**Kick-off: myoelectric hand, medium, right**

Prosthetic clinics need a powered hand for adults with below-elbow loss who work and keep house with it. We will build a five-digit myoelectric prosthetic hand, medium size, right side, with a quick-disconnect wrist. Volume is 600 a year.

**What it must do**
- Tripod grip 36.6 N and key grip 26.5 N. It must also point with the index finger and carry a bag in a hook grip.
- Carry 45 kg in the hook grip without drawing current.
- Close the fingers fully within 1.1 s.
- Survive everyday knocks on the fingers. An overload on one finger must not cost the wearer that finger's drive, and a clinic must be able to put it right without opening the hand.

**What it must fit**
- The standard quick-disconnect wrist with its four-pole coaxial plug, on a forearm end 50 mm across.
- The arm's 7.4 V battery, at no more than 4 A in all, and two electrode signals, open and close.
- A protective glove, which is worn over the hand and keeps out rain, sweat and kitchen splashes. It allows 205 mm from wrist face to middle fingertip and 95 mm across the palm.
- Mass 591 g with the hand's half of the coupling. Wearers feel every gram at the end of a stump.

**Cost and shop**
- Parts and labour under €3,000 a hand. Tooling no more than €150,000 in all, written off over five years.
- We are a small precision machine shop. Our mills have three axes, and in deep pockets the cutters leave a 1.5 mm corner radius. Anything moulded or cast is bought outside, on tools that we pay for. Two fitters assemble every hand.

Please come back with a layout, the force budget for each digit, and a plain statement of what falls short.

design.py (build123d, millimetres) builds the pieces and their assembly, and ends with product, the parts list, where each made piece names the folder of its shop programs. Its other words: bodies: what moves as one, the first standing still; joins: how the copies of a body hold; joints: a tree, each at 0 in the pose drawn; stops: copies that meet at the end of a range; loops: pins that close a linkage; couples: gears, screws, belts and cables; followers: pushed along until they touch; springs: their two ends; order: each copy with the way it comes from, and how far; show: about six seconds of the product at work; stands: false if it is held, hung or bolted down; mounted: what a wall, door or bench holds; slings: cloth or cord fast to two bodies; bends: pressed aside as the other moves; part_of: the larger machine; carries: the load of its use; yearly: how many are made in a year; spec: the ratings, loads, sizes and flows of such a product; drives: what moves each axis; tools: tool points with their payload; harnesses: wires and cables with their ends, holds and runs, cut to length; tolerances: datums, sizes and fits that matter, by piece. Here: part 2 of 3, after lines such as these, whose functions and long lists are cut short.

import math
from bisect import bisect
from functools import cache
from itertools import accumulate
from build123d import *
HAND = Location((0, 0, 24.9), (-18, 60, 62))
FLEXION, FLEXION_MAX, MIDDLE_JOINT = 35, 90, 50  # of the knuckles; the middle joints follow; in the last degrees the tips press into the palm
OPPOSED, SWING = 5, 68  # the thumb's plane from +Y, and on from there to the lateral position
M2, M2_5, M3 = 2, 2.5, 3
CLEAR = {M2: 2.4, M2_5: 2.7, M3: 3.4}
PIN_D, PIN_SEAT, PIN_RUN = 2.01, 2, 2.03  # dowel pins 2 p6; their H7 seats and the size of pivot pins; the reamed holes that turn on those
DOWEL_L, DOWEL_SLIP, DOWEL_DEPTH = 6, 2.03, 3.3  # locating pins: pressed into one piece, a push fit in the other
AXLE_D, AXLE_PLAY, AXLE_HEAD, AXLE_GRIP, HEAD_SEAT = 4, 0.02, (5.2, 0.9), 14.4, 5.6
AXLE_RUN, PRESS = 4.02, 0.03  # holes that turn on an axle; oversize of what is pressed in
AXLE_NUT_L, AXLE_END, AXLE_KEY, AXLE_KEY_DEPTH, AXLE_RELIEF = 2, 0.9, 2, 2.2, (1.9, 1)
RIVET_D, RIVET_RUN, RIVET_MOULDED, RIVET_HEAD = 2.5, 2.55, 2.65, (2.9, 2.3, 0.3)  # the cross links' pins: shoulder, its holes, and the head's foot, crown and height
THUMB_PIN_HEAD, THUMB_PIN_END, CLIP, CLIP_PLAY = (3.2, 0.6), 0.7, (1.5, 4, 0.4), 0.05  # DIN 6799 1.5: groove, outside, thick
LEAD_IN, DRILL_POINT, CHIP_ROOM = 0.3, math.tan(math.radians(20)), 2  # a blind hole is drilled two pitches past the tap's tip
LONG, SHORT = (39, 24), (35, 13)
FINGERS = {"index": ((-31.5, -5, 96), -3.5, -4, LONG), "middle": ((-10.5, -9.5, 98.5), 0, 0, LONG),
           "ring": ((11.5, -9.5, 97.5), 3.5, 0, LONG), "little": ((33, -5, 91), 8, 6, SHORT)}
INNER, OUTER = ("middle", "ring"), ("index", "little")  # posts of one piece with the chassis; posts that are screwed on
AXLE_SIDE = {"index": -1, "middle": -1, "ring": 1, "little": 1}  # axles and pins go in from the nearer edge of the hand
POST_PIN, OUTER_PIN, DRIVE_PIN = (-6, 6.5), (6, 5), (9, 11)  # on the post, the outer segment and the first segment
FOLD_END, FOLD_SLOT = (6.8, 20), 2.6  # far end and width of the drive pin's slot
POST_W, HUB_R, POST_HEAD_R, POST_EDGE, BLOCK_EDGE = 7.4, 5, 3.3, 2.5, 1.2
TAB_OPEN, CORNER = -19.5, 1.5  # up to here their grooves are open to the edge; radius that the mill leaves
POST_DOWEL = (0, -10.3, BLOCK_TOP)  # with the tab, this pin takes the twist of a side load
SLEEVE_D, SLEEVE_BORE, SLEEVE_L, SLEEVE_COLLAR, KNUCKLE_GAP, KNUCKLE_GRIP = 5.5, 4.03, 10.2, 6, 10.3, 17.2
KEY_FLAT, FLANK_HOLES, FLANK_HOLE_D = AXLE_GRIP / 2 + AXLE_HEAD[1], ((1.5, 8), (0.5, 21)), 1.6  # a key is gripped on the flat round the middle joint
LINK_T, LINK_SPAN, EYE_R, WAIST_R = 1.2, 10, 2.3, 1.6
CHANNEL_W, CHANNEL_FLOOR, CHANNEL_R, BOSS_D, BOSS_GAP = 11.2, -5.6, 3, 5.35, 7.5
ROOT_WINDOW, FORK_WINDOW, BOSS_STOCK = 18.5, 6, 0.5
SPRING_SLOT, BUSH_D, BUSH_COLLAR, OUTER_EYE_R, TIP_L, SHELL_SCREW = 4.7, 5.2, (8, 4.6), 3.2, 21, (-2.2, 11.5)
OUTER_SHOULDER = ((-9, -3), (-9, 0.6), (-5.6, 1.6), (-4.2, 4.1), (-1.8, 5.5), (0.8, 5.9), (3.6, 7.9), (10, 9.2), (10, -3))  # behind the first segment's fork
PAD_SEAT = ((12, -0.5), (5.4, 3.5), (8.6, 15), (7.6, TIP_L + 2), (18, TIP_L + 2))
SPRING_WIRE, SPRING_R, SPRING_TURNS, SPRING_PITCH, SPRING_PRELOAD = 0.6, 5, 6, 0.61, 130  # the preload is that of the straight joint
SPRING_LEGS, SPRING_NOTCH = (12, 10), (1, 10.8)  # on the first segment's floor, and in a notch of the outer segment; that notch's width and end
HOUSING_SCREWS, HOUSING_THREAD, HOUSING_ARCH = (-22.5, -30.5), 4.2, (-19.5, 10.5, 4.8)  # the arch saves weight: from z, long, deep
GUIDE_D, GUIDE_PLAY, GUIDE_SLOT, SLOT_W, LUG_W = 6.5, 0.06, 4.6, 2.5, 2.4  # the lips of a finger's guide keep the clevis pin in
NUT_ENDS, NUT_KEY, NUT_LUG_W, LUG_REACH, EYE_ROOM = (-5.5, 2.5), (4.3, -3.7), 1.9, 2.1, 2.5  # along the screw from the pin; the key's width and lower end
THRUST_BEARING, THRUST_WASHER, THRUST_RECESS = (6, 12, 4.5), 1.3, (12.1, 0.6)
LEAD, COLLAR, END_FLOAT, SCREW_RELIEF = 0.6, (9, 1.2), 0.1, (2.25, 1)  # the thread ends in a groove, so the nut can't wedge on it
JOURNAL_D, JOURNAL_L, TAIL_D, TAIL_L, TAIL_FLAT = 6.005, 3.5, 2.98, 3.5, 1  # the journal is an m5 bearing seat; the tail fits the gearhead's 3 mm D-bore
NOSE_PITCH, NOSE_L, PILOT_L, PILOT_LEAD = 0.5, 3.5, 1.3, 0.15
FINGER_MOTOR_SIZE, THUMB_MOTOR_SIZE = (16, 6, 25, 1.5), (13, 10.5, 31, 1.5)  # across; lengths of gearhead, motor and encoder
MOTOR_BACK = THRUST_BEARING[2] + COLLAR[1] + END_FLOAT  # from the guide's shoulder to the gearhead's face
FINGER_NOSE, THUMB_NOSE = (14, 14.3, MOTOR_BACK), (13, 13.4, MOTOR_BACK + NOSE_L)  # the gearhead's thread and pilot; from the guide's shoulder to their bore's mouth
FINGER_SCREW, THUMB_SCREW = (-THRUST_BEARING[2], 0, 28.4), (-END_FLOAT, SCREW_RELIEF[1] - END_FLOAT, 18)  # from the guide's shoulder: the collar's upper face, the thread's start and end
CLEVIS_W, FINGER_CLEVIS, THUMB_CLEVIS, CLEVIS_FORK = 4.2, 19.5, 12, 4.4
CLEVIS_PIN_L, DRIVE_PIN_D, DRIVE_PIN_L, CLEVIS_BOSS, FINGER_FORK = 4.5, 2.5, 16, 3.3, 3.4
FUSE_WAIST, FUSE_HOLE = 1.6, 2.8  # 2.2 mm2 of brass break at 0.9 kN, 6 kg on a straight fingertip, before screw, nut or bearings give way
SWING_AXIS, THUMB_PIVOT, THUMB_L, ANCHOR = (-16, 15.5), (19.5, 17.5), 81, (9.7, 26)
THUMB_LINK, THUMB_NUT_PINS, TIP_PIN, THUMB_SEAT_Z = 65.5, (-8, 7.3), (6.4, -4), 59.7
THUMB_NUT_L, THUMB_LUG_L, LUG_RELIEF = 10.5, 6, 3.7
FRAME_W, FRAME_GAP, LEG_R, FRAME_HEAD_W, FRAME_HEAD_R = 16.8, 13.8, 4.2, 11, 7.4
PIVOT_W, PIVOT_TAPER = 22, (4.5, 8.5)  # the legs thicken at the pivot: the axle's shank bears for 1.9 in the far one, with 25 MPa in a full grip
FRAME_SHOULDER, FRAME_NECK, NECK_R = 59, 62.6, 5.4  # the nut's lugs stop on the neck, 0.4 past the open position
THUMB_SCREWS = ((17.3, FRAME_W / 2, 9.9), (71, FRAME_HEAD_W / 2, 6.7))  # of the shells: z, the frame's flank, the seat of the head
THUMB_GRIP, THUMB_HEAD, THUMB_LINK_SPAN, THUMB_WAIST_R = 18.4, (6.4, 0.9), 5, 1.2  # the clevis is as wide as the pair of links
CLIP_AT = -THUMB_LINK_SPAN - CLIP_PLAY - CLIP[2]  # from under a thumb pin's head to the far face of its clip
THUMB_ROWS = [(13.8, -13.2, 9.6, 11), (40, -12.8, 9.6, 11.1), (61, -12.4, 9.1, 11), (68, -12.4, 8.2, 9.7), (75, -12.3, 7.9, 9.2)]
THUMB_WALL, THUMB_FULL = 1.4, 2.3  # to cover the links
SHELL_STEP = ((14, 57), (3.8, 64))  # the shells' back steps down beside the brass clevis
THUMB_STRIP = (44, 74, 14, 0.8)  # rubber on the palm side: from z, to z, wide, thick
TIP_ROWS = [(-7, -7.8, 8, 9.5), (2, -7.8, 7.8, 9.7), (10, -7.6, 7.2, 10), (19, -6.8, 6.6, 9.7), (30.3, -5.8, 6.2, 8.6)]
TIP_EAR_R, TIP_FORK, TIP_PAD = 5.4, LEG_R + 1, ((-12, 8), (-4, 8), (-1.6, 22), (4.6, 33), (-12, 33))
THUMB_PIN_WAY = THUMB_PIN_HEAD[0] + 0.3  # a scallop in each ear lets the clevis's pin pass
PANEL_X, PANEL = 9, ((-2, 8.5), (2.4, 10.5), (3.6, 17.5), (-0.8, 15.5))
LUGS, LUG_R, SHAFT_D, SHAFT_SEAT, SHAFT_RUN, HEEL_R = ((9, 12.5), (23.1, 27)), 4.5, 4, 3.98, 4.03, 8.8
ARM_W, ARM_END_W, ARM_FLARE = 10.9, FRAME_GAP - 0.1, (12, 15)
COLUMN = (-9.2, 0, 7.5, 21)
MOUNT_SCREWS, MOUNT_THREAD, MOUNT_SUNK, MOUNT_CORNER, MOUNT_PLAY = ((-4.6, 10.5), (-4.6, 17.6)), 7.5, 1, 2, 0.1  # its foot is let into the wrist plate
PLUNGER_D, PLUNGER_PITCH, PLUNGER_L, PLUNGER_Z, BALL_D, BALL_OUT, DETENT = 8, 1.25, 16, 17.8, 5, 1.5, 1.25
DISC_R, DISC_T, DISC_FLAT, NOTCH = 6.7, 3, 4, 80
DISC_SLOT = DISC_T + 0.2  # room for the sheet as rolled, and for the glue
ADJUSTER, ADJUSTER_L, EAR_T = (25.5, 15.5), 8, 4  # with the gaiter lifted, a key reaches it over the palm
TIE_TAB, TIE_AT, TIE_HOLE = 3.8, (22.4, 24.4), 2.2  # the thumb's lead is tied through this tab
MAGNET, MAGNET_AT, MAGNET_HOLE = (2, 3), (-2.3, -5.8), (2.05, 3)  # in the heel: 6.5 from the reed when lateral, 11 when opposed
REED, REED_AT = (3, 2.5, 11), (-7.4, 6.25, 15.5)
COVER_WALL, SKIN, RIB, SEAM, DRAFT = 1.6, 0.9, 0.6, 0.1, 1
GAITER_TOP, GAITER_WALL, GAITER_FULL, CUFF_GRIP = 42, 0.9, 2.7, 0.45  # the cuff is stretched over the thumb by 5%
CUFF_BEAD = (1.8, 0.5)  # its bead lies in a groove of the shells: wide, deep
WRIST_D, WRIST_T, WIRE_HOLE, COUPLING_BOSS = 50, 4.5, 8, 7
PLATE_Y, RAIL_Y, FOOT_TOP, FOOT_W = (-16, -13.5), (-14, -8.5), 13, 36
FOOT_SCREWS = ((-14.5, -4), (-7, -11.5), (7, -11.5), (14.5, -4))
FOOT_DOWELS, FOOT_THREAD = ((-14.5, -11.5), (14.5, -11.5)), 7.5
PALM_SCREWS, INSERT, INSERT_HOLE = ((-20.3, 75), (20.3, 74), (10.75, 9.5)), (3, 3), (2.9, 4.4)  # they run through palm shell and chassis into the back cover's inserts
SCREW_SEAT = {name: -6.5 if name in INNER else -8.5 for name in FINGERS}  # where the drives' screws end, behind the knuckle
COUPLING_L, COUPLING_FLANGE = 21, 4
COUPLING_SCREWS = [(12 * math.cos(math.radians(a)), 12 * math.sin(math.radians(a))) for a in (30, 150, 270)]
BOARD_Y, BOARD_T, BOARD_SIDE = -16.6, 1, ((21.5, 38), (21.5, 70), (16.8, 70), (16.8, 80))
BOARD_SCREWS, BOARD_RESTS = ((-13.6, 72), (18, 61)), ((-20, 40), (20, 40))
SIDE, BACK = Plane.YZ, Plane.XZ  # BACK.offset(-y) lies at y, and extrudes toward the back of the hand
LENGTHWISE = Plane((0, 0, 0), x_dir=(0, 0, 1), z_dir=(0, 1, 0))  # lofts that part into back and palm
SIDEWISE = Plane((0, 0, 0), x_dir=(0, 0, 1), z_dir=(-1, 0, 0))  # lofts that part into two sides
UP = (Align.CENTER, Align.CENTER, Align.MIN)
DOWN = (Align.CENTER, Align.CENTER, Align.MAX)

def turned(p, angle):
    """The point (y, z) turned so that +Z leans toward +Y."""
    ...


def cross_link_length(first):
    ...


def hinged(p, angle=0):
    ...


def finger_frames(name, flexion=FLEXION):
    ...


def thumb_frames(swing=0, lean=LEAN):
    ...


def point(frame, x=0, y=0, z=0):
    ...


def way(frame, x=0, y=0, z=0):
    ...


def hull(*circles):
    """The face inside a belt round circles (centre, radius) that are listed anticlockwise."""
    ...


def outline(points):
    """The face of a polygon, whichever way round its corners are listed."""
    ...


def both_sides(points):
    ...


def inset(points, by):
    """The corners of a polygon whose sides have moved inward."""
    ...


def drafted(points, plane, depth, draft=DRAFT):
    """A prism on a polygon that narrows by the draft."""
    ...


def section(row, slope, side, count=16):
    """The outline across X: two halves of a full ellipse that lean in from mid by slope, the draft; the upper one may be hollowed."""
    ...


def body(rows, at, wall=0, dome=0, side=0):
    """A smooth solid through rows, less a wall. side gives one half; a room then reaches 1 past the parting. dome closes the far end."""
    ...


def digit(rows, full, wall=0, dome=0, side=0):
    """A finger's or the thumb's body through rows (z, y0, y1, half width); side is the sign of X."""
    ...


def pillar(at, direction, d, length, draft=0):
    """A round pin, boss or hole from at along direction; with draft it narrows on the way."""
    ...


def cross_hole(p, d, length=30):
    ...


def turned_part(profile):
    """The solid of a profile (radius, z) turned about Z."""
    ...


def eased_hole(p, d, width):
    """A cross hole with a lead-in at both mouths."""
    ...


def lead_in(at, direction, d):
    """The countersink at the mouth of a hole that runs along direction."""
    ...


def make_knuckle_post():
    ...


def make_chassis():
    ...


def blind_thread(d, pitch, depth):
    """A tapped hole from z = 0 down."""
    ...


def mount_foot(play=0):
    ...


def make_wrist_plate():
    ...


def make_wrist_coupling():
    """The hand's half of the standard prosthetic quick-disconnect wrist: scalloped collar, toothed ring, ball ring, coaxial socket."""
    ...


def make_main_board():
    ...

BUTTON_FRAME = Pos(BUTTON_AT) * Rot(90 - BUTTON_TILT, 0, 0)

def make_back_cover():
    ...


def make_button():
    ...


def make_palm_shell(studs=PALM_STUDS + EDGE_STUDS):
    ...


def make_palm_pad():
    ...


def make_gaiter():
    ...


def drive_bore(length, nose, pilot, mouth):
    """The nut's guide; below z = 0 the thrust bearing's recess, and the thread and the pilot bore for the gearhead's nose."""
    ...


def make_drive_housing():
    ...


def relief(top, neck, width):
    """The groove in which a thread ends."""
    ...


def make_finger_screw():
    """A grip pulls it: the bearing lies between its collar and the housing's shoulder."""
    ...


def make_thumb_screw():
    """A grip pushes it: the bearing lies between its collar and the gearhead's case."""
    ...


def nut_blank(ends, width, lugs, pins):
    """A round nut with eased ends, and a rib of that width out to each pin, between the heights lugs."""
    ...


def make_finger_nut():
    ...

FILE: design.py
def make_thumb_nut():
    with BuildPart() as nut:
        add(nut_blank((-THUMB_NUT_L / 2, THUMB_NUT_L / 2), LUG_W, (-THUMB_LUG_L / 2, THUMB_LUG_L / 2), THUMB_NUT_PINS))
        for side in (-1, 1):  # reliefs at the lugs' roots
            with BuildSketch(SIDE.offset(side * LUG_W / 2)):
                with Locations((-LUG_RELIEF, 0), (LUG_RELIEF, 0)):
                    SlotCenterToCenter(THUMB_LUG_L, 2, rotation=90)
            extrude(amount=3 * side, mode=Mode.SUBTRACT)
    return nut.part


def make_finger_clevis():
    """The finger's fuse: forked for the nut, with a drilled waist, and a set screw for the drive pin."""
    length, middle = FINGER_CLEVIS, FINGER_CLEVIS / 2
    with BuildPart() as link:
        with BuildSketch(SIDE) as shape:
            add(hull(((0, 0), EYE_R), ((0, length), EYE_R)))
            with Locations(((CLEVIS_BOSS - EYE_R) / 2, length)):
                RectangleRounded(CLEVIS_BOSS + EYE_R, 5.4, 1)
            with Locations(*[(s * (FUSE_WAIST / 2 + 3.5), middle) for s in (-1, 1)]):
                SlotCenterToCenter(FUSE_HOLE, 7, rotation=90, mode=Mode.SUBTRACT)
            fillet(shape.vertices().sort_by_distance((EYE_R, length - 2.7, 0))[0], 1.6)
        extrude(amount=CLEVIS_W / 2, both=True)
        Box(NUT_LUG_W + 0.1, 10, 2 * FINGER_FORK, mode=Mode.SUBTRACT)
        add([cross_hole((0, 0), PIN_RUN), eased_hole((0, length), DRIVE_PIN_D + AXLE_PLAY, CLEVIS_W), pillar((0, -5, middle), (0, 1, 0), FUSE_HOLE, 10), pillar((0, 0, length), (0, 1, 0), M2, 5)], mode=Mode.SUBTRACT)
    return link.part


def make_thumb_clevis():
    """Forked at both ends, with a lightening hole in the middle."""
    with BuildPart() as link:
        with BuildSketch(SIDE):
            add(hull(((0, 0), EYE_R), ((0, THUMB_CLEVIS), EYE_R)))
            with Locations((0, 0), (0, THUMB_CLEVIS / 2), (0, THUMB_CLEVIS)):
                Circle(PIN_RUN / 2, mode=Mode.SUBTRACT)
        extrude(amount=THUMB_LINK_SPAN / 2, both=True)
        with Locations((0, 0, 0), (0, 0, THUMB_CLEVIS + 1)):
            Box(SLOT_W, 10, 2 * CLEVIS_FORK, mode=Mode.SUBTRACT)
    return link.part


def gearmotor(nose, d, gearhead, motor, encoder):
    """Gearhead, motor and encoder in one case, its face on z = 0."""
    r, length = d / 2, gearhead + motor + encoder
    seams = [p for z in (-gearhead, -gearhead - motor) for p in ((r, z + 0.2), (r - 0.2, z), (r, z - 0.2))]
    return turned_part([(0, -4.2), (2.53, -4.2), (2.53, 0), *nose, *seams, (r, 0.8 - length), (r - 0.8, -length), (0, -length)])


def make_finger_motor():
    """The hollow nose has a ground pilot and screws in, round the thrust bearing, until the face seats."""
    r, nose, pilot, room = FINGER_MOTOR_SIZE[0] / 2, FINGER_NOSE[0] / 2, (FINGER_NOSE[1] - AXLE_PLAY) / 2, THRUST_RECESS[0] / 2
    return gearmotor([(room, 0), (room, NOSE_L), (nose, NOSE_L), (nose, PILOT_L - 0.1), (pilot, PILOT_L - 0.1), (pilot, 0), (r, 0)], *FINGER_MOTOR_SIZE)


def make_thumb_motor():
    """The case's own end is threaded, and screws in until the ground pilot ring behind it seats."""
    r, nose, pilot = THUMB_MOTOR_SIZE[0] / 2, THUMB_NOSE[0] / 2, (THUMB_NOSE[1] - AXLE_PLAY) / 2
    return gearmotor([(nose, 0), (nose, PILOT_L - NOSE_L), (pilot, PILOT_L - NOSE_L), (pilot, -NOSE_L), (r, -NOSE_L)], *THUMB_MOTOR_SIZE)


def make_gearmotor_shaft():
    """The last planet carrier's hub, with its D-bore."""
    with BuildPart() as shaft:
        with BuildSketch(Plane.XY.offset(-0.2)):
            Circle(2.5)
            Circle(M3 / 2, mode=Mode.SUBTRACT)
            with Locations((0, TAIL_FLAT + AXLE_PLAY)):
                Rectangle(M3, 0.6, align=(Align.CENTER, Align.MIN))
        extrude(amount=-3.95)
    return shaft.part


def make_shaft_washer():
    bore, outer, width = THRUST_BEARING
    return turned_part([(bore / 2, -width), (outer / 2 - 0.1, -width), (outer / 2 - 0.1, THRUST_WASHER - width), (bore / 2, THRUST_WASHER - width)])


def make_housing_washer():
    bore, outer, width = THRUST_BEARING
    cage = THRUST_WASHER - width
    return turned_part([(bore / 2 + 0.1, 0), (outer / 2, 0), (outer / 2, -THRUST_WASHER), (outer / 2 - 0.3, -THRUST_WASHER), (outer / 2 - 0.3, cage), (bore / 2 + 0.1, cage)])


# ---------------------------------------------------------------- fingers
def channel(first):
    """The inside of a first segment, open to the palm."""
    with BuildPart() as room:
        with BuildSketch(Plane.XY.offset(-10)):
            with Locations((0, CHANNEL_FLOOR + 20)):
                RectangleRounded(CHANNEL_W, 40, CHANNEL_R)
        extrude(amount=first + 20)
    return room.part


def back_windows(first):
    """The windows in a first segment's back for the post and for the middle joint."""
    with BuildPart() as windows:
        with BuildSketch(BACK):
            with Locations((0, ROOT_WINDOW - 15)):
                RectangleRounded(CHANNEL_W, 30, 3.5)
            with Locations((0, first - FORK_WINDOW + 8)):
                RectangleRounded(CHANNEL_W, 16, 1)
        extrude(amount=12)
    return windows.part


def pivots(first):
    """Knuckle and middle joint: z, the gap between their bosses, and the grip of their axles."""
    return (0, KNUCKLE_GAP, KNUCKLE_GRIP), (first, BOSS_GAP, AXLE_GRIP)


def first_blank(first, stock=BOSS_STOCK):
    rows = [(-6, 9, 7.6), (3, 8.9, 7.6), (12, 7.7, 7.5), (22, 7.1, 7.2), (first - 7, 8.2, 7.2), (first + 6, 8.5, 7.2)]  # z, half width, height of the back
    with BuildPart() as segment:
        with BuildSketch(SIDE) as side:
            corners = [(HUB_R, 0), (HUB_R, 5.8), (12.4, 8.6), (11.6, 19), (5.4, first - 9), (HUB_R, first), (-HUB_R, first), (-HUB_R + 0.4, first - FORK_WINDOW + 0.6),
                       (-10, first - FORK_WINDOW - 0.4), (-10, ROOT_WINDOW - 1), (-3.4, 8), (-HUB_R, 0)]
            add(outline(corners))
            for k, radius in ((1, 2), (2, 3.6), (3, 8), (4, 8), (7, 1.5), (10, 6)):
                fillet(side.vertices().sort_by_distance((*corners[k], 0))[0], radius)
            with Locations((0, 0), (0, first)):
                Circle(HUB_R)
        extrude(amount=12, both=True)
        add(body([(z, -w, w, -back + 0.5, 30, (4, 3.2, 0)) for z, w, back in rows], LENGTHWISE.offset(-0.5)), mode=Mode.INTERSECT)
        add(channel(first) + back_windows(first), mode=Mode.SUBTRACT)
        with Locations(*[(s * (KEY_FLAT + 1), 0, first) for s in (-1, 1)]):
            Box(2, 30, 26, mode=Mode.SUBTRACT)
        add([pillar((s * (gap / 2 - stock), 0, z), (s, 0, 0), BOSS_D, 2 + stock) for z, gap, _ in pivots(first) for s in (-1, 1)])
    return segment.part


def first_segment(first):
    with BuildPart() as segment:
        add(first_blank(first, 0))
        add([cross_hole(p, FLANK_HOLE_D) for p in FLANK_HOLES], mode=Mode.SUBTRACT)
        for z, _, grip in pivots(first):
            add([eased_hole((0, z), AXLE_D, grip), *(pillar((s * grip / 2, 0, z), (s, 0, 0), HEAD_SEAT, 2) for s in (-1, 1))], mode=Mode.SUBTRACT)
        with BuildSketch(SIDE):  # a knock folds the finger: the drive pin then runs up this slot
            add(hull((DRIVE_PIN, FOLD_SLOT / 2), (FOLD_END, FOLD_SLOT / 2)))
        extrude(amount=12, both=True, mode=Mode.SUBTRACT)
    return segment.part


def make_first_segment():
    return first_segment(LONG[0])


def make_short_first_segment():
    return first_segment(SHORT[0])


@cache
def outer_body(joint, side=0):
    """The outer segment's skin; joint is the height of its styled end joint."""
    rows = [(-1, -6.6, 6.6, 6.6), (joint / 3, -6.8, 7.2, 7), (joint - 3, -6.2, 6.6, 6.5), (joint + 1, -6.3, 7.6, 6.9), (joint + 5, -3.7, 8.9, 6.5), (joint + 11, -1, 11.2, 6.6), (joint + TIP_L, 1, 12.3, 6.2)]
    return digit(rows, 2.7, dome=5.5, side=side)


def pad_seat(joint, side):
    """What the pad takes of one half of a fingertip."""
    return drafted([(y, joint + z) for y, z in PAD_SEAT], SIDE, 10 * side, -DRAFT)


def tongue_outline():
    return hull(((0, 0), HUB_R), (OUTER_PIN, OUTER_EYE_R), ((3, 9), 2), ((-2.5, 8), 2))


def outer_pocket(joint, side, more=0):
    """The hollow of one half of an outer segment."""
    corners = [(-4, 10), (4.4, 10), (4.4, joint + 1), (3.7, joint + 3.5), (7, joint + 15), (6.8, joint + 17), (3.6, joint + 17), (-1.8, joint + 5), (-4.1, joint + 0.5)]
    return drafted(inset(corners, -more), SIDE, (4 + more) * side, 8)


def back_slot(side):
    """The slot in the outer segment's back, over the spring."""
    return drafted([(-9, 0), (0, 0), (0, 7), (-9, 7)], SIDE, side * SPRING_SLOT / 2, 0)


def spring_notch():
    """The return spring's leg lies in it and presses toward the back."""
    back, (width, end) = -SPRING_R - SPRING_WIRE / 2, SPRING_NOTCH
    return drafted([(back, HUB_R), (back + width, HUB_R), (back + width, end), (back, end)], SIDE, -SPRING_SLOT / 2, 0)


def outer_half(joint, side):
    """One side of the outer segment. The half on +X takes the screw's head and has the peg; the other holds the spring."""
    x, peg = (side, 0, 0), (2.6, joint + 9)
    with BuildPart() as half:
        add(outer_body(joint, side))
        add(drafted(OUTER_SHOULDER, SIDE, 9 * side, -DRAFT), mode=Mode.SUBTRACT)
        with BuildSketch(SIDE.offset(side * SPRING_SLOT / 2)):
            add(tongue_outline())
        extrude(amount=side * (POST_W - SPRING_SLOT) / 2)
        add([back_slot(side), pad_seat(joint, side), outer_pocket(joint, side).cut(pillar((0, *SHELL_SCREW), x, 5, 6, -DRAFT), pillar((0, *peg), x, 6, 6, -DRAFT))], mode=Mode.SUBTRACT)
        add([cross_hole((0, 0), BUSH_D), cross_hole(OUTER_PIN, RIVET_MOULDED)], mode=Mode.SUBTRACT)
        if side > 0:
            add(pillar((0, *peg), (-1, 0, 0), 2, 2))
            add(pillar((0, *SHELL_SCREW), x, 1.8, 3) + pillar((2, *SHELL_SCREW), x, 3.2, 6, -DRAFT), mode=Mode.SUBTRACT)
        else:
            add([pillar((0, *peg), x, 2.15, 2.6), pillar((0, *SHELL_SCREW), x, 1.25, 4.8), spring_notch()], mode=Mode.SUBTRACT)
            with BuildSketch(SIDE.offset(-5.8)):  # a sunk oval at the styled end joint
                with Locations((1.1, joint + 1.5)):
                    Ellipse(2.5, 4.6, rotation=-15)
            extrude(amount=-3, mode=Mode.SUBTRACT)
    return half.part


def make_outer_left():
    return outer_half(LONG[1], -1)


def make_outer_right():
    return outer_half(LONG[1], 1)


def make_short_outer_left():
    return outer_half(SHORT[1], -1)


def make_short_outer_right():
    return outer_half(SHORT[1], 1)


def make_finger_pad():
    with BuildPart() as pad:
        add([pad_seat(LONG[1], side) for side in (-1, 1)])
        add(outer_body(LONG[1]), mode=Mode.INTERSECT)
    return pad.part


def link_outline(length, hole, waist_r, *waist):
    """Two eyes, and a waist through the given points."""
    spots = [((0, 0), EYE_R), *((p, waist_r) for p in waist), ((0, length), EYE_R)]
    with BuildSketch() as link:
        add([hull(a, b) for a, b in zip(spots, spots[1:])])
        with Locations((0, 0), (0, length)):
            Circle(hole / 2, mode=Mode.SUBTRACT)
    return link.sketch


def cross_link_outline(first):
    length = cross_link_length(first)
    return link_outline(length, PIN_SEAT, WAIST_R, (-0.5, 8), (1, length - 6))  # bent round the knuckle and the middle joint


def thumb_link_outline():
    return link_outline(THUMB_LINK, PIN_RUN, THUMB_WAIST_R, (0.2, 6), (1.1, 23), (-0.4, THUMB_LINK - 6))  # bent to lie along the motor


def flat_link(shape):
    with BuildPart() as link:
        extrude(shape, LINK_T, dir=(0, 0, 1))
    return link.part


def make_cross_link():
    return flat_link(cross_link_outline(LONG[0]))


def make_short_cross_link():
    return flat_link(cross_link_outline(SHORT[0]))


def make_thumb_link():
    return flat_link(thumb_link_outline())


def make_bush():
    """Its collar is shut in between the halves of the outer segment, and carries the return spring."""
    with BuildPart() as bush:
        Cylinder(BUSH_D / 2 + PRESS, POST_W, align=UP)
        chamfer(bush.edges().filter_by(GeomType.CIRCLE), 0.2)
        with Locations((0, 0, POST_W / 2)):
            Cylinder(BUSH_COLLAR[0] / 2, BUSH_COLLAR[1])
        Hole(AXLE_RUN / 2)
    return bush.part


def sleeve_profile():
    """The outside of a knuckle's bush; z = 0 is its near end, and its collar stops on the post."""
    seat, collar, stop = (SLEEVE_D + PRESS) / 2, SLEEVE_COLLAR / 2, (POST_W - SLEEVE_L) / 2
    return [(collar - LEAD_IN, 0), (collar, -LEAD_IN), (collar, stop), (seat, stop), (seat, LEAD_IN - SLEEVE_L), (seat - 0.15, -SLEEVE_L)]


def make_knuckle_bush():
    """Pressed into the post, which closes its bore by 0.02; the axle turns in it, and its ends guide the first segment."""
    return turned_part([*sleeve_profile(), (SLEEVE_BORE / 2, -SLEEVE_L), (SLEEVE_BORE / 2, 0)])


def rivet(end):
    """A shoulder that keeps two cross links apart, with that profile at both ends."""
    half = [(RIVET_D / 2, LINK_SPAN / 2 - LINK_T), *end, (0, end[-1][1])]
    return turned_part([*half, *((r, -z) for r, z in reversed(half))])


def make_link_pin():
    """Both ends are spun over the cross links."""
    (foot, crown, high), face = RIVET_HEAD, LINK_SPAN / 2
    return rivet([(PIN_SEAT / 2, face - LINK_T), (PIN_SEAT / 2, face), (foot / 2, face), (crown / 2, face + high)])


def spring_path():
    """The return spring's wire about the middle joint: its tip on the first segment, its heading there, the angle of its coil, and its tip in the outer segment's frame."""
    heel, toe = SPRING_LEGS
    heading = math.degrees(math.asin((-CHANNEL_FLOOR - SPRING_WIRE / 2) / math.hypot(SPRING_R, heel)) - math.atan2(SPRING_R, heel))
    coiled = 360 * SPRING_TURNS + MIDDLE_JOINT - heading
    x = SPRING_PITCH * coiled / 720
    return (x, *turned((-SPRING_R, -heel), heading)), heading, coiled, (-x, -SPRING_R, toe)


def make_return_spring():
    start, heading, _, end = spring_path()
    with BuildPart() as spring:
        add(cross_hole((0, 0), 2 * SPRING_R + SPRING_WIRE + 0.02, 2 * start[0] + SPRING_WIRE + 0.02))
        add(cross_hole((0, 0), 2 * SPRING_R - SPRING_WIRE - 0.02), mode=Mode.SUBTRACT)
        add([pillar(start, (0, *turned((0, 1), heading)), SPRING_WIRE, SPRING_LEGS[0]), hinged((0, 0), MIDDLE_JOINT) * pillar(end, (0, 0, -1), SPRING_WIRE, SPRING_LEGS[1])])
    return spring.part


def axle_profile(grip, head):
    """A shoulder screw whose head bears on z = 0; the shoulder stops on its nut."""
    r, shoulder, end = (AXLE_D - AXLE_PLAY) / 2, AXLE_NUT_L - grip, -grip - AXLE_END
    return [(0, head[1]), (head[0] / 2 - LEAD_IN, head[1]), (head[0] / 2, head[1] - LEAD_IN), (head[0] / 2, 0), (r, 0), (r, shoulder + 0.2), (r - 0.2, shoulder), (M2_5 / 2, shoulder),
            (M2_5 / 2, end + LEAD_IN), (M2_5 / 2 - LEAD_IN, end), (0, end)]


def socket_screw(profile):
    """A turned screw with a hexagon socket in its head."""
    top = profile[0][1]
    floor = top - AXLE_KEY_DEPTH
    with BuildPart() as part:
        add(turned_part(profile))
        with BuildSketch(Plane.XY.offset(top)):
            RegularPolygon(AXLE_KEY / 2, 6, major_radius=False)
        extrude(amount=-AXLE_KEY_DEPTH, mode=Mode.SUBTRACT)
        add(turned_part([(0, floor), (AXLE_KEY / 2 - 0.025, floor), (0, floor - AXLE_KEY / 2 * DRILL_POINT)]), mode=Mode.SUBTRACT)
    return part.part


def axle(grip, head):
    with BuildPart() as part:
        add(socket_screw(axle_profile(grip, head)))
        add(relief(AXLE_NUT_L - grip, *AXLE_RELIEF), mode=Mode.SUBTRACT)
    return part.part


def axle_nut(head):
    """A headed sleeve that is pressed into the far cheek."""
    r = (AXLE_D + PRESS) / 2
    return turned_part([(M2_5 / 2, head[1]), (head[0] / 2 - LEAD_IN, head[1]), (head[0] / 2, head[1] - LEAD_IN), (head[0] / 2, 0), (r, 0), (r, 0.2 - AXLE_NUT_L), (r - 0.2, -AXLE_NUT_L), (M2_5 / 2, -AXLE_NUT_L)])


def make_axle():
    return axle(AXLE_GRIP, AXLE_HEAD)


def make_knuckle_axle():
    return axle(KNUCKLE_GRIP, AXLE_HEAD)


def make_pivot_axle():
    return axle(PIVOT_W, AXLE_HEAD)


def make_axle_nut():
    return axle_nut(AXLE_HEAD)


def make_thumb_axle():
    return axle(THUMB_GRIP, THUMB_HEAD)


def make_thumb_axle_nut():
    return axle_nut(THUMB_HEAD)


# ---------------------------------------------------------------- thumb
def thumb_pin_profile():
    """Its head bears on z = 0."""
    (head, high), r, end = THUMB_PIN_HEAD, PIN_SEAT / 2, CLIP_AT - CLIP_PLAY - THUMB_PIN_END
    return [(0, high), (head / 2, high), (head / 2, 0), (r, 0), (r, end + 0.2), (r - 0.2, end), (0, end)]


def make_thumb_pin():
    """A hardened pin for the links and the clevis, kept by its head and an E-clip."""
    with BuildPart() as pin:
        add(turned_part(thumb_pin_profile()))
        add(relief(CLIP_AT + CLIP[2], CLIP[0], CLIP[2] + CLIP_PLAY), mode=Mode.SUBTRACT)
    return pin.part


def make_thumb_shear_pin():
    """The thumb's fuse, between its links and the bracket's horn: at both faces of the horn it has the clip's groove again, and there 3.5 mm2 of brass shear at 0.83 kN."""
    groove, face = CLIP[2] + CLIP_PLAY, (THUMB_LINK_SPAN / 2 - LINK_T + LUG_W / 2) / 2
    with BuildPart() as pin:
        add(make_thumb_pin())
        add([relief(s * face - THUMB_LINK_SPAN / 2 + groove / 2, CLIP[0], groove) for s in (-1, 1)], mode=Mode.SUBTRACT)
    return pin.part


def make_thumb_mount():
    (x0, x1, y0, y1), sole = COLUMN, WRIST_T - MOUNT_SUNK
    with BuildPart() as mount:
        with BuildSketch(Plane.XY.offset(sole)):
            add(mount_foot())
        extrude(amount=LUGS[0][0] - sole)
        with BuildSketch(Plane.XY.offset(LUGS[0][0])):
            add(outline([(x0, y0), (x1, y0), (x1, y1), (x0, y1)]))
        extrude(amount=LUGS[1][1] - LUGS[0][0])
        for low, high in LUGS:
            with BuildSketch(Plane.XY.offset(low)):
                with Locations(SWING_AXIS):
                    Circle(LUG_R)
                    Rectangle(x0 - SWING_AXIS[0], 2 * LUG_R, align=(Align.MIN, Align.CENTER))
            extrude(amount=high - low)
        with Locations((x0, y1, ADJUSTER[1])):  # ear for the screw that sets the opposed position
            Box(EAR_T, ADJUSTER[0] + M3 - y1, 2 * M3, align=(Align.MIN, Align.MIN, Align.CENTER))
            Box(EAR_T, TIE_TAB, LUGS[1][1] - ADJUSTER[1], align=Align.MIN)
        add([pillar((*SWING_AXIS, 0), (0, 0, 1), SHAFT_SEAT, 30), pillar((x0, SWING_AXIS[1], PLUNGER_Z), (1, 0, 0), PLUNGER_D, 12)], mode=Mode.SUBTRACT)
        add([pillar((x0, *at), (1, 0, 0), d, EAR_T) for at, d in ((ADJUSTER, M3), (TIE_AT, TIE_HOLE))], mode=Mode.SUBTRACT)
        add(lead_in((*SWING_AXIS, LUGS[0][0]), (0, 0, 1), SHAFT_SEAT), mode=Mode.SUBTRACT)
        add([Pos(*p, sole) * Rot(180, 0, 0) * blind_thread(M3, 0.5, MOUNT_THREAD) for p in MOUNT_SCREWS], mode=Mode.SUBTRACT)
    return mount.part


def make_thumb_bracket():
    low, high = LUGS[0][1] + 0.05, LUGS[1][0] - 0.05
    stop = COLUMN[0] - SWING_AXIS[0]
    with BuildPart() as bracket:
        with BuildSketch(Plane.XY.offset(low)):
            Circle(ARM_W / 2)
            reach = math.sqrt(HEEL_R ** 2 - stop ** 2)
            add(outline([(0, 0), (2, -reach - 0.4), (stop, -reach), (stop, -2.6)]).rotate(Axis.Z, -OPPOSED - SWING))  # the heel meets the mount in the lateral position
        extrude(amount=high - low)
        with BuildSketch(SIDE):
            add(outline([(0, low), (THUMB_PIVOT[0], low), (THUMB_PIVOT[0], 2 * THUMB_PIVOT[1] - low), (ANCHOR[0] + 4, high), (0, high)]))
            with Locations(THUMB_PIVOT):
                Circle(THUMB_PIVOT[1] - low)
        arm = extrude(amount=ARM_END_W, both=True, mode=Mode.PRIVATE)
        with BuildSketch(Plane.XY.offset(low - 1)):  # the arm widens to fill the frame's fork
            add(both_sides([(ARM_W / 2, -1), (ARM_W / 2, ARM_FLARE[0]), (ARM_END_W / 2, ARM_FLARE[1]), (ARM_END_W / 2, 30)]))
        add(arm & extrude(amount=high, mode=Mode.PRIVATE))
        with BuildSketch(SIDE):  # horn for the thumb's links
            add(hull((ANCHOR, EYE_R), ((ANCHOR[0] + 1.2, high - 3), 3.6)))
        extrude(amount=LUG_W / 2, both=True)
        add([pillar((0, 0, 0), (0, 0, 1), SHAFT_RUN, 30), lead_in((0, 0, low), (0, 0, 1), SHAFT_RUN)], mode=Mode.SUBTRACT)
        add([eased_hole(THUMB_PIVOT, AXLE_RUN, ARM_END_W), cross_hole(ANCHOR, PIN_RUN), pillar((*MAGNET_AT, high), (0, 0, -1), *MAGNET_HOLE)], mode=Mode.SUBTRACT)
        with Locations((0, DISC_FLAT, PLUNGER_Z)):  # the slot for the detent disc
            Box(30, 20, DISC_SLOT, align=(Align.CENTER, Align.MAX, Align.CENTER), mode=Mode.SUBTRACT)
    return bracket.part


def disc_outline():
    """A notch for each position of the thumb; the flat keys the disc to the floor of the bracket's slot."""
    half = math.radians(NOTCH / 2)
    apex = DISC_R - DETENT + BALL_D / 2 * (1 - 1 / math.sin(half))
    with BuildSketch() as disc:
        Circle(DISC_R)
        with Locations((0, DISC_FLAT)):
            Rectangle(20, 5, align=(Align.CENTER, Align.MIN), mode=Mode.SUBTRACT)
        notch = outline([(apex, 0), (apex + 4, 4 * math.tan(half)), (apex + 4, -4 * math.tan(half))])
        add([notch.rotate(Axis.Z, -angle) for angle in (OPPOSED, OPPOSED + SWING)], mode=Mode.SUBTRACT)
        fillet([v for v in disc.vertices() if math.hypot(v.X, v.Y) < apex + 0.1], 1.5)
        Circle(SHAFT_RUN / 2, mode=Mode.SUBTRACT)
    return disc.sketch


def make_detent_disc():
    with BuildPart() as disc:
        extrude(disc_outline(), DISC_T, dir=(0, 0, 1))
    return disc.part

def make_thumb_frame():
    face = THUMB_SEAT_Z - THUMB_NOSE[2]
    with BuildPart() as frame:
        with BuildSketch(SIDE) as legs:
            Circle(LEG_R)
            Rectangle(2 * LEG_R - 2.4, FRAME_NECK + 4, align=(Align.CENTER, Align.MIN))
            fillet([v for v in legs.vertices() if 1 < v.Y < LEG_R], 3)
        extrude(amount=PIVOT_W / 2, both=True)
        with BuildSketch(SIDE):
            add(hull(((0, face - 1), LEG_R), ((0, THUMB_L), LEG_R)))
        extrude(amount=FRAME_HEAD_W / 2, both=True)
        add(turned_part([(0, face), (FRAME_HEAD_R, face), (FRAME_HEAD_R, FRAME_SHOULDER), (NECK_R, FRAME_NECK), (0, FRAME_NECK)]))
        with BuildSketch(BACK) as room:  # between the legs, beside them and the head, and the slot for the nut's lugs
            add(both_sides([(FRAME_GAP / 2, -10), (FRAME_GAP / 2, face)]))
            fillet(room.vertices().group_by(Axis.Y)[-1], CORNER + 0.1)
            flank = [(PIVOT_W / 2, PIVOT_TAPER[0]), (FRAME_W / 2, PIVOT_TAPER[1]), (FRAME_W / 2, THUMB_SEAT_Z), (FRAME_HEAD_W / 2, FRAME_NECK + 3.5), (FRAME_HEAD_W / 2, 90), (PIVOT_W, 90)]
            add([outline((s * x, z) for x, z in flank) for s in (-1, 1)])
            add(both_sides([(SLOT_W / 2, FRAME_NECK), (SLOT_W / 2, 90)]))
        extrude(amount=10, both=True, mode=Mode.SUBTRACT)
        add([Pos(0, 0, THUMB_SEAT_Z) * drive_bore(THUMB_L + LEG_R - THUMB_SEAT_Z, *THUMB_NOSE), pillar((0, 0, face), (0, 0, -1), THUMB_NOSE[1] + 2 * PILOT_LEAD, 2 * CORNER)], mode=Mode.SUBTRACT)
        add([eased_hole((0, 0), AXLE_D, PIVOT_W), eased_hole((0, THUMB_L), AXLE_RUN, FRAME_HEAD_W)], mode=Mode.SUBTRACT)
        add([cross_hole((0, z), M2) for z, _, _ in THUMB_SCREWS], mode=Mode.SUBTRACT)
    return frame.part


@cache
def thumb_body(wall=0, side=0):
    first, last = THUMB_ROWS[0], THUMB_ROWS[-1]
    return digit([(first[0] - 2 - wall, *first[1:]), *THUMB_ROWS[1:-1], (last[0] + 1 + wall, *last[1:])], THUMB_FULL, wall, side=side)


def thumb_shell_zone(side):
    """The shell seen from the side: cut back on the palm side for the links, the lead and the palm's edge, and on the back for the clevis."""
    with BuildPart() as zone:
        with BuildSketch(SIDE.offset(-side)):
            low, high = THUMB_ROWS[0][0], THUMB_ROWS[-1][0]
            add(outline([(-20, GAITER_TOP - 4), (-9, GAITER_TOP - 4), (-3.6, low), (14, low), *SHELL_STEP, (SHELL_STEP[1][0], high), (-20, high)]))
        extrude(amount=15 * side, taper=DRAFT)
    return zone.part


def thumb_screw_wells(side):
    x = (side, 0, 0)
    return [pillar((0, 0, z), x, CLEAR[M2], 14) + pillar((side * seat, 0, z), x, 4.3, 5) for z, _, seat in THUMB_SCREWS]


def cuff_groove():
    return Solid.make_box(60, 60, CUFF_BEAD[0] + 2 * SEAM, Plane((-30, -30, GAITER_TOP - CUFF_BEAD[0] - SEAM))) - thumb_body(CUFF_BEAD[1])


def cuff_bead():
    _, y0, y1, w = THUMB_ROWS[1]
    hoop = lambda by: SIDEWISE * section((GAITER_TOP, y0 - by, y1 + by, -w - by, w + by, THUMB_FULL, THUMB_FULL, 0, 0), 0, 0)
    return Solid.extrude(Face(hoop(GAITER_WALL + SEAM), [hoop(-CUFF_BEAD[1] - CUFF_GRIP)]), (0, 0, -CUFF_BEAD[0]))


def thumb_shell(side):
    x = (side, 0, 0)
    with BuildPart() as shell:
        add(thumb_body(side=side))
        add(thumb_shell_zone(side), mode=Mode.INTERSECT)
        pads = [pillar((side * flank, 0, z), x, 6.2, 6) for z, flank, _ in THUMB_SCREWS]
        add(thumb_body(THUMB_WALL, side).cut(*pads), mode=Mode.SUBTRACT)
        add([*thumb_screw_wells(side), cuff_groove()], mode=Mode.SUBTRACT)
    return shell.part


def make_thumb_shell_left():
    return thumb_shell(-1)


def make_thumb_shell_right():
    return thumb_shell(1)


def make_thumb_strip():
    """Self-adhesive, over the seam of the shells; it is renewed when they are opened."""
    low, high, wide, thick = THUMB_STRIP
    with BuildPart() as strip:
        with BuildSketch(BACK):
            with Locations((0, (low + high) / 2)):
                RectangleRounded(wide, high - low, 4)
        extrude(amount=20)
        add(thumb_body(-thick), mode=Mode.INTERSECT)
        add(thumb_body(), mode=Mode.SUBTRACT)
    return strip.part


@cache
def tip_body():
    return digit(TIP_ROWS, 2.8, dome=9)


def make_thumb_tip():
    with BuildPart() as tip:
        with BuildSketch(SIDE):
            Circle(TIP_EAR_R)
            add(outline([(0, 0), (-4.6, 2), (-12, 8), (-12, 34), (12, 34), (12, -1), (3, -4.4)]))
            add(outline(TIP_PAD), mode=Mode.SUBTRACT)
        extrude(amount=14, both=True)
        add(tip_body(), mode=Mode.INTERSECT)
        with Locations((0, 0, TIP_FORK)):
            Box(FRAME_HEAD_W + 0.2, 60, 20, align=DOWN, mode=Mode.SUBTRACT)
        add(cross_hole(TIP_PIN, THUMB_PIN_WAY), mode=Mode.SUBTRACT)
        with BuildSketch(SIDE):  # the lever on which the clevis pushes
            add(hull((TIP_PIN, 2.2), ((4.6, 7), 2.4)))
        extrude(amount=LUG_W / 2 - 0.05, both=True)
        for side in (-1, 1):  # a sunk panel in each flank
            with BuildSketch(SIDE.offset(side * PANEL_X)) as panel:
                add(outline(PANEL))
                fillet(panel.vertices(), 1)
            extrude(amount=3 * side, mode=Mode.SUBTRACT)
        add([cross_hole((0, 0), AXLE_D), cross_hole(TIP_PIN, PIN_RUN), *(pillar((s * THUMB_GRIP / 2, 0, 0), (s, 0, 0), 7, 2) for s in (-1, 1))], mode=Mode.SUBTRACT)
    return tip.part


def make_thumb_pad():
    with BuildPart() as pad:
        with BuildSketch(SIDE):
            add(outline(TIP_PAD))
        extrude(amount=14, both=True)
        add(tip_body(), mode=Mode.INTERSECT)
    return pad.part


# ---------------------------------------------------------------- standard parts
def make_pin(d, length):
    with BuildPart() as pin:
        Cylinder(d / 2, length, align=UP)
        chamfer(pin.edges().filter_by(GeomType.CIRCLE), d / 10)
    return pin.part


def make_screw(d, length, head):
    """head: "sunk" (ISO 10642), "cap" (ISO 4762), "pan" (ISO 7045), "tapping" or "set" (ISO 4026)."""
    r = d / 2
    top = {"sunk": [(1.12 * d, 0), (r, -0.62 * d)], "cap": [(0.92 * d - 0.2, d), (0.92 * d, d - 0.2), (0.92 * d, 0), (r, 0)], "set": [(r, 0)],
           "pan": [(0.6 * d, 0.8 * d), (d, 0.35 * d), (d, 0), (r, 0)], "tapping": [(0.64 * d, 0.83 * d), (0.95 * d, 0.48 * d), (0.95 * d, 0), (r, 0)]}[head]
    tip = [(r, 0.8 * d - length), (0.1 * d, -length)] if head == "tapping" else [(r, 0.1 * d - length), (0.4 * d, -length)]
    with BuildPart() as screw:
        add(turned_part([(0, top[0][1]), *top, *tip, (0, -length)]))
        with BuildSketch(Plane.XY.offset(top[0][1])):
            if head in ("pan", "tapping"):
                Rectangle(d, 0.22 * d)
                Rectangle(0.22 * d, d)
            else:
                RegularPolygon({"sunk": d - 1, "cap": d - 0.5, "set": r}[head] / 2, 6, major_radius=False)
        extrude(amount=-0.45 * d, mode=Mode.SUBTRACT)
    return screw.part


def make_clip():
    groove, outside, thick = CLIP
    with BuildPart() as clip:
        with BuildSketch():
            Circle(outside / 2)
            Circle(groove / 2, mode=Mode.SUBTRACT)
            add(both_sides([(0.35 * groove, 0), (0.7 * groove, -outside / 2)]), mode=Mode.SUBTRACT)
        extrude(amount=thick)
    return clip.part


def make_insert():
    with BuildPart() as insert:
        Cylinder(INSERT[0] / 2, INSERT[1], align=DOWN)
        Hole(M2 / 2)
    return insert.part


def make_plunger_body():
    with BuildPart() as plunger:
        Cylinder(PLUNGER_D / 2, PLUNGER_L, align=DOWN)
        chamfer(plunger.edges().filter_by(GeomType.CIRCLE), 0.4)
        Cylinder(BALL_D / 2 + 0.03, 0.6 * PLUNGER_L, align=DOWN, mode=Mode.SUBTRACT)
        with Locations((0, 0, -PLUNGER_L)):
            Box(2 * PLUNGER_D, 1.2, 1.5, align=UP, mode=Mode.SUBTRACT)
    return plunger.part


def make_plunger_ball():
    with BuildPart() as ball:
        with Locations((0, 0, BALL_OUT - BALL_D / 2)):
            Sphere(BALL_D / 2)
    return ball.part


def make_reed_sensor():
    with BuildPart() as sensor:
        Box(*REED, align=UP)
    return sensor.part


# ---------------------------------------------------------------- assembly
FRAMES = {name: finger_frames(name) for name in FINGERS}
THUMB = thumb_frames()
DIGITS = {**FRAMES, "thumb": THUMB}
LONG_FINGERS = [FRAMES[name] for name in ("index", "middle", "ring")]
LITTLE = FRAMES["little"]
BOARD = HAND * Pos(0, BOARD_Y, 0) * Rot(90, 0, 0)
FROM_BACK, FROM_PALM, FROM_WRIST = Rot(90, 0, 0), Rot(-90, 0, 0), Rot(180, 0, 0)
ADJUSTER_X = SWING_AXIS[0] + ARM_W / 2 / math.cos(math.radians(OPPOSED)) - (ADJUSTER[0] - 0.4 * M3 - SWING_AXIS[1]) * math.tan(math.radians(OPPOSED))


def facing(side, x, p=(0, 0)):
    """A place whose Z points to that side in X, x out from the middle."""
    return Pos(side * x, *p) * Rot(0, 90 * side, 0)


def link_pair(frame, span):
    return [frame * SIDE.offset(x).location for x in (-span / 2, span / 2 - LINK_T)]


def first_of(name):
    return FINGERS[name][3][0]


THUMB_PINS = [THUMB[part] * facing(-1, THUMB_LINK_SPAN / 2, (0, z)) * Rot(0, 0, turn) for part, length, turn in (("links", THUMB_LINK, 180), ("clevis", THUMB_CLEVIS, 0)) for z in (0, length)]
THRUST_PLACES = [*(f["screw"] for f in FRAMES.values()), THUMB["screw"] * Pos(0, 0, -MOTOR_BACK) * FROM_WRIST]

if __name__ == "__main__":
    post, housing, finger_screw, finger_nut, finger_clevis = make_knuckle_post(), make_drive_housing(), make_finger_screw(), make_finger_nut(), make_finger_clevis()
    motor, motor_shaft = make_finger_motor(), make_gearmotor_shaft()
    thrust_inner, thrust_outer = make_shaft_washer(), make_housing_washer()
    segment, outer_left, outer_right, finger_pad = make_first_segment(), make_outer_left(), make_outer_right(), make_finger_pad()
    cross_link, short_cross_link, thumb_link = make_cross_link(), make_short_cross_link(), make_thumb_link()
    knuckle_axle, joint_axle, joint_nut, bush, spring = make_knuckle_axle(), make_axle(), make_axle_nut(), make_bush(), make_return_spring()
    link_pin, clevis_pin, dowel, thumb_pin, clip = make_link_pin(), make_pin(PIN_SEAT, CLEVIS_PIN_L), make_pin(PIN_D, DOWEL_L), make_thumb_pin(), make_clip()
    assembly = Compound(children=[
        HAND * make_chassis(),  # Chassis-1
        HAND * make_wrist_plate(),  # Wrist plate-1
        HAND * make_wrist_coupling(),  # Wrist coupling-1
        *[HAND * Pos(p) * FROM_WRIST * make_screw(M3, 10, "sunk") for p in FOOT_SCREWS + MOUNT_SCREWS],  # Wrist screw
        *[HAND * Pos(*p, -COUPLING_FLANGE) * FROM_WRIST * make_screw(M3, 8, "cap") for p in COUPLING_SCREWS],  # Coupling screw
        BOARD * make_main_board(),  # Main board-1
        *[BOARD * Pos(*p, BOARD_T) * make_screw(M2, 3, "pan") for p in BOARD_SCREWS],  # Board screw
        HAND * make_back_cover(),  # Back cover-1
        HAND * BUTTON_FRAME * make_button(),  # Button-1
        *[HAND * Pos(x, PLATE_Y[0], z) * FROM_PALM * make_insert() for x, z in PALM_SCREWS],  # Cover insert
        HAND * make_palm_shell(),  # Palm shell-1
        *[HAND * Pos(x, COVER_WALL, z) * FROM_PALM * make_screw(M2, 20, "pan") for x, z in PALM_SCREWS],  # Palm screw
        HAND * make_palm_pad(),  # Palm pad-1
        HAND * make_gaiter(),  # Gaiter-1
        *[FRAMES[name]["root"] * post for name in OUTER],  # Knuckle post
        *[FRAMES[name]["root"] * Pos(POST_DOWEL) * Pos(0, 0, DOWEL_DEPTH - DOWEL_L) * dowel for name in OUTER],  # Post dowel
        *[HAND * Pos(*p, WRIST_T - DOWEL_L / 2) * dowel for p in FOOT_DOWELS],  # Foot dowel
        *[f["root"] * facing(AXLE_SIDE[name], SLEEVE_L / 2) * make_knuckle_bush() for name, f in FRAMES.items()],  # Knuckle bush
        *[f["first"] * facing(AXLE_SIDE[name], KNUCKLE_GRIP / 2) * knuckle_axle for name, f in FRAMES.items()],  # Knuckle axle
        *[f["root"] * housing for f in FRAMES.values()],  # Drive housing
        *[FRAMES[name]["root"] * Pos(0, SCREW_SEAT[name], z) * FROM_BACK * make_screw(M2_5, 6, "sunk") for name in INNER for z in HOUSING_SCREWS],  # Housing screw
        *[FRAMES[name]["root"] * Pos(0, SCREW_SEAT[name], z) * FROM_BACK * make_screw(M2_5, 8, "sunk") for name in OUTER for z in HOUSING_SCREWS],  # Post screw
        *[f["screw"] * Pos(0, 0, -MOTOR_BACK) * motor for f in FRAMES.values()],  # Finger motor
        *[f["screw"] * Pos(0, 0, -MOTOR_BACK) * motor_shaft for f in FRAMES.values()],  # Finger motor shaft
        *[place * thrust_outer for place in THRUST_PLACES],  # Thrust bearing outer
        *[place * thrust_inner for place in THRUST_PLACES],  # Thrust bearing inner
        *[f["screw"] * finger_screw for f in FRAMES.values()],  # Finger lead screw
        *[f["nut"] * finger_nut for f in FRAMES.values()],  # Finger nut
        *[f["clevis"] * finger_clevis for f in FRAMES.values()],  # Finger clevis
        *[f["clevis"] * facing(1, -CLEVIS_PIN_L / 2) * clevis_pin for f in FRAMES.values()],  # Clevis pin
        *[f["first"] * facing(1, -DRIVE_PIN_L / 2, DRIVE_PIN) * make_pin(DRIVE_PIN_D, DRIVE_PIN_L) for f in FRAMES.values()],  # Drive pin
        *[f["clevis"] * Pos(0, DRIVE_PIN_D / 2 + 2, FINGER_CLEVIS) * FROM_PALM * make_screw(M2, 2, "set") for f in FRAMES.values()],  # Clevis screw
        *[f["first"] * segment for f in LONG_FINGERS],  # First segment
        LITTLE["first"] * make_short_first_segment(),  # Short first segment-1
        *[place * cross_link for f in LONG_FINGERS for place in link_pair(f["links"], LINK_SPAN)],  # Cross link
        *[place * short_cross_link for place in link_pair(LITTLE["links"], LINK_SPAN)],  # Short cross link
        *[f[part] * facing(1, 0, p) * link_pin for f in FRAMES.values() for part, p in (("root", POST_PIN), ("outer", OUTER_PIN))],  # Link pin
        *[f["outer"] * outer_left for f in LONG_FINGERS],  # Outer left
        *[f["outer"] * outer_right for f in LONG_FINGERS],  # Outer right
        LITTLE["outer"] * make_short_outer_left(),  # Short outer left-1
        LITTLE["outer"] * make_short_outer_right(),  # Short outer right-1
        *[f["outer"] * facing(1, 2, SHELL_SCREW) * make_screw(1.6, 6, "tapping") for f in FRAMES.values()],  # Segment screw
        *[f["outer"] * Pos(0, 0, FINGERS[name][3][1] - LONG[1]) * finger_pad for name, f in FRAMES.items()],  # Finger pad
        *[f["outer"] * facing(1, -POST_W / 2) * bush for f in FRAMES.values()],  # Bush
        *[f["first"] * Pos(0, 0, first_of(name)) * spring for name, f in FRAMES.items()],  # Return spring
        *[f["outer"] * facing(AXLE_SIDE[name], AXLE_GRIP / 2) * joint_axle for name, f in FRAMES.items()],  # Axle
        THUMB["first"] * facing(-1, PIVOT_W / 2) * make_pivot_axle(),  # Pivot axle-1
        *[f["outer"] * facing(-AXLE_SIDE[name], AXLE_GRIP / 2) * joint_nut for name, f in FRAMES.items()],  # Axle nut
        THUMB["first"] * facing(1, PIVOT_W / 2) * joint_nut,  # Axle nut-5
        *[f["first"] * facing(-AXLE_SIDE[name], KNUCKLE_GRIP / 2) * joint_nut for name, f in FRAMES.items()],  # Axle nut
        HAND * make_thumb_mount(),  # Thumb mount-1
        HAND * Pos(*SWING_AXIS, LUGS[0][0]) * make_pin(SHAFT_D, LUGS[1][1] - LUGS[0][0]),  # Swing shaft-1
        HAND * facing(1, COLUMN[0], (SWING_AXIS[1], PLUNGER_Z)) * FROM_WRIST * make_plunger_body(),  # Ball plunger body-1
        HAND * facing(1, SWING_AXIS[0] + DISC_R - DETENT + BALL_OUT, (SWING_AXIS[1], PLUNGER_Z)) * FROM_WRIST * make_plunger_ball(),  # Ball plunger ball-1
        HAND * facing(1, ADJUSTER_X + ADJUSTER_L, ADJUSTER) * make_screw(M3, ADJUSTER_L, "set"),  # Adjusting screw-1
        HAND * Pos(REED_AT) * make_reed_sensor(),  # Reed sensor-1
        THUMB["bracket"] * make_thumb_bracket(),  # Thumb bracket-1
        THUMB["bracket"] * Pos(*MAGNET_AT, LUGS[1][0] - 0.05 - MAGNET_HOLE[1]) * make_pin(*MAGNET),  # Magnet-1
        THUMB["bracket"] * Pos(0, 0, PLUNGER_Z - DISC_T / 2) * make_detent_disc(),  # Detent disc-1
        THUMB["first"] * make_thumb_frame(),  # Thumb frame-1
        THUMB["screw"] * Pos(0, 0, -MOTOR_BACK) * make_thumb_motor(),  # Thumb motor-1
        THUMB["screw"] * Pos(0, 0, -MOTOR_BACK) * motor_shaft,  # Thumb motor shaft-1
        THUMB["screw"] * make_thumb_screw(),  # Thumb lead screw-1
        THUMB["nut"] * make_thumb_nut(),  # Thumb nut-1
        THUMB["clevis"] * make_thumb_clevis(),  # Thumb clevis-1
        *[place * thumb_link for place in link_pair(THUMB["links"], THUMB_LINK_SPAN)],  # Thumb link
        THUMB_PINS[0] * make_thumb_shear_pin(),  # Thumb shear pin-1
        *[place * thumb_pin for place in THUMB_PINS[1:]],  # Thumb pin
        *[place * Pos(0, 0, CLIP_AT) * clip for place in THUMB_PINS],  # Thumb clip
        THUMB["first"] * make_thumb_shell_left(),  # Thumb shell left-1
        THUMB["first"] * make_thumb_shell_right(),  # Thumb shell right-1
        *[THUMB["first"] * facing(s, seat, (0, z)) * make_screw(M2, 3, "pan") for s in (-1, 1) for z, _, seat in THUMB_SCREWS],  # Thumb shell screw
        THUMB["first"] * make_thumb_strip(),  # Thumb strip-1
        THUMB["outer"] * make_thumb_tip(),  # Thumb tip-1
        THUMB["outer"] * make_thumb_pad(),  # Thumb pad-1
        THUMB["outer"] * facing(-1, THUMB_GRIP / 2) * make_thumb_axle(),  # Thumb axle-1
        THUMB["outer"] * facing(1, THUMB_GRIP / 2) * make_thumb_axle_nut(),  # Thumb axle nut-1
    ])


# ---------------------------------------------------------------- the product
def made(folder, material, finish, **more):
    return {"folder": folder, "material": material, "finish": finish, **more}


def hard_pin(length, d=PIN_SEAT, fit="p6"):
    return {"bought": f"dowel pin {d} {fit} x {length}, hardened stainless", "material": "hardened steel", "finish": "ground steel", "grams": round(0.0061 * d * d * length, 2)}


def thread(male, d, pitch, start, end):
    return {"male": male, "d": d, "pitch": pitch, "from": [0, 0, start], "to": [0, 0, end]}


def axle_thread(grip):
    return [thread(True, M2_5, 0.45, AXLE_NUT_L - grip - AXLE_RELIEF[1], -grip - AXLE_END)]


def copies(piece, *numbers):
    return [f"{piece}-{n}" for n in numbers]


def joint(name, kind, on, moves, frame, axis=(-1, 0, 0), **more):
    return {"name": name, "type": kind, "on": on, "moves": moves, "at": point(frame), "axis": way(frame, *axis), **more}


def put(names, frame=None, *moves):
    """A step of the assembly; moves lead from the place outward, in that frame."""
    step = {"put": [names] if isinstance(names, str) else names}
    if len(moves) == 1:
        step |= {"from": way(frame, *Vector(moves[0]).normalized()), "travel": Vector(moves[0]).length}
    elif moves:
        step["path"] = [way(frame, *move) for move in moves]
    return step


# Each bridge limits its motor to 1.8 A, which 6.3 V still drives through winding, bridge, shunt and leads. The greased M3 x 0.6 screws (friction 0.1) take 0.25 N mm a newton.
# Finger: 11 mN m at the motor, 54 at the screw, 210 N on the bearing, and less the guide's friction 187 N at the clevis: 2.4 N m at the knuckle and 22 N at the tip
# in the tripod grip (18.3 needed; the knuckle's bush takes 2%), 90 degrees in 0.97 s. Thumb: 9.5 and 129 mN m, 510 N on the bearing, 470 N at the nut: 5.9 N m, 48 N in the tripod grip
# (36.6 needed) and 43 N in the key grip (26.5 needed), before the friction of its pins.
# A full grip takes more than the rated torque only while it closes: the screws lock themselves (lead 4.2, friction 6.6 degrees) and hold it without current.
# Opening ends by the encoder, 0.4 short of the nut's stop: a finger's post, or the neck of the thumb's frame. Only homing touches the stop, at a tenth of the speed
# and 0.4 A, so the full current always frees the screw.
FINGER_MOTOR = "planetary gear motor 16 mm, coreless DC 16 x 25, 7.4 V, 3 ohm, 6.2 mN m/A, 5.4:1, 2070 rpm, 0.054 N m at 1.8 A, hollow output, encoder"
THUMB_MOTOR = "planetary gear motor 13 mm, coreless DC 13 x 31, 7.4 V, 2.8 ohm, 5.35 mN m/A, 17:1, 770 rpm, 0.129 N m at 1.8 A, hollow output, encoder"
THRUST, PLUNGER = "thrust ball bearing F6-12M, 6 x 12 x 4.5, 1590 N static", "ball plunger M8 x 16, slot, steel, reinforced spring, 47 to 73 N"
ALLOY, BRIGHT, CARBON, RUBBER, STAINLESS = "aluminium 7075-T6", "aluminium", "#1b1c1f plastic", "#2a2a2a rubber", "stainless steel"
SPRING_STEEL, SCREW_STEEL = "stainless spring steel 301", "stainless steel 17-4PH"  # the lead screws are aged to H900

pieces = {
    "Chassis": made("chassis", ALLOY, BRIGHT), "Knuckle post": made("knuckle_post", ALLOY, BRIGHT), "Wrist plate": made("wrist_plate", ALLOY, BRIGHT),
    "Drive housing": made("drive_housing", ALLOY, BRIGHT), "Thumb mount": made("thumb_mount", ALLOY, BRIGHT),
    "Thumb bracket": made("thumb_bracket", ALLOY, BRIGHT), "Thumb frame": made("thumb_frame", ALLOY, "black anodised aluminium"),
    "Back cover": made("back_cover", "PC-ABS", CARBON), "Palm shell": made("palm_shell", "PC-ABS", CARBON),
    "Thumb shell left": made("thumb_shell_left", "PC-ABS", CARBON), "Thumb shell right": made("thumb_shell_right", "PC-ABS", CARBON),
    "Outer left": made("outer_left", "PA6-GF30", CARBON), "Outer right": made("outer_right", "PA6-GF30", CARBON),
    "Short outer left": made("short_outer_left", "PA6-GF30", CARBON), "Short outer right": made("short_outer_right", "PA6-GF30", CARBON),
    "Button": made("button", "rubber NBR", RUBBER), "Palm pad": made("palm_pad", "rubber NBR", RUBBER), "Gaiter": made("gaiter", "rubber CR", RUBBER),
    "Finger pad": made("finger_pad", "rubber NBR", RUBBER), "Thumb pad": made("thumb_pad", "rubber NBR", RUBBER), "Thumb strip": made("thumb_strip", "rubber NBR", RUBBER),
    "First segment": made("first_segment", "stainless steel 316", "#1b1c1f paint"), "Short first segment": made("short_first_segment", "stainless steel 316", "#1b1c1f paint"),
    "Thumb tip": made("thumb_tip", ALLOY, "#1b1c1f paint"), "Detent disc": made("detent_disc", "stainless steel 420", STAINLESS),
    "Cross link": made("cross_link", SPRING_STEEL, STAINLESS), "Short cross link": made("short_cross_link", SPRING_STEEL, STAINLESS),
    "Thumb link": made("thumb_link", SPRING_STEEL, STAINLESS),
    "Finger lead screw": made("finger_screw", SCREW_STEEL, STAINLESS, threads=[thread(True, M3, LEAD, *FINGER_SCREW[1:])]),
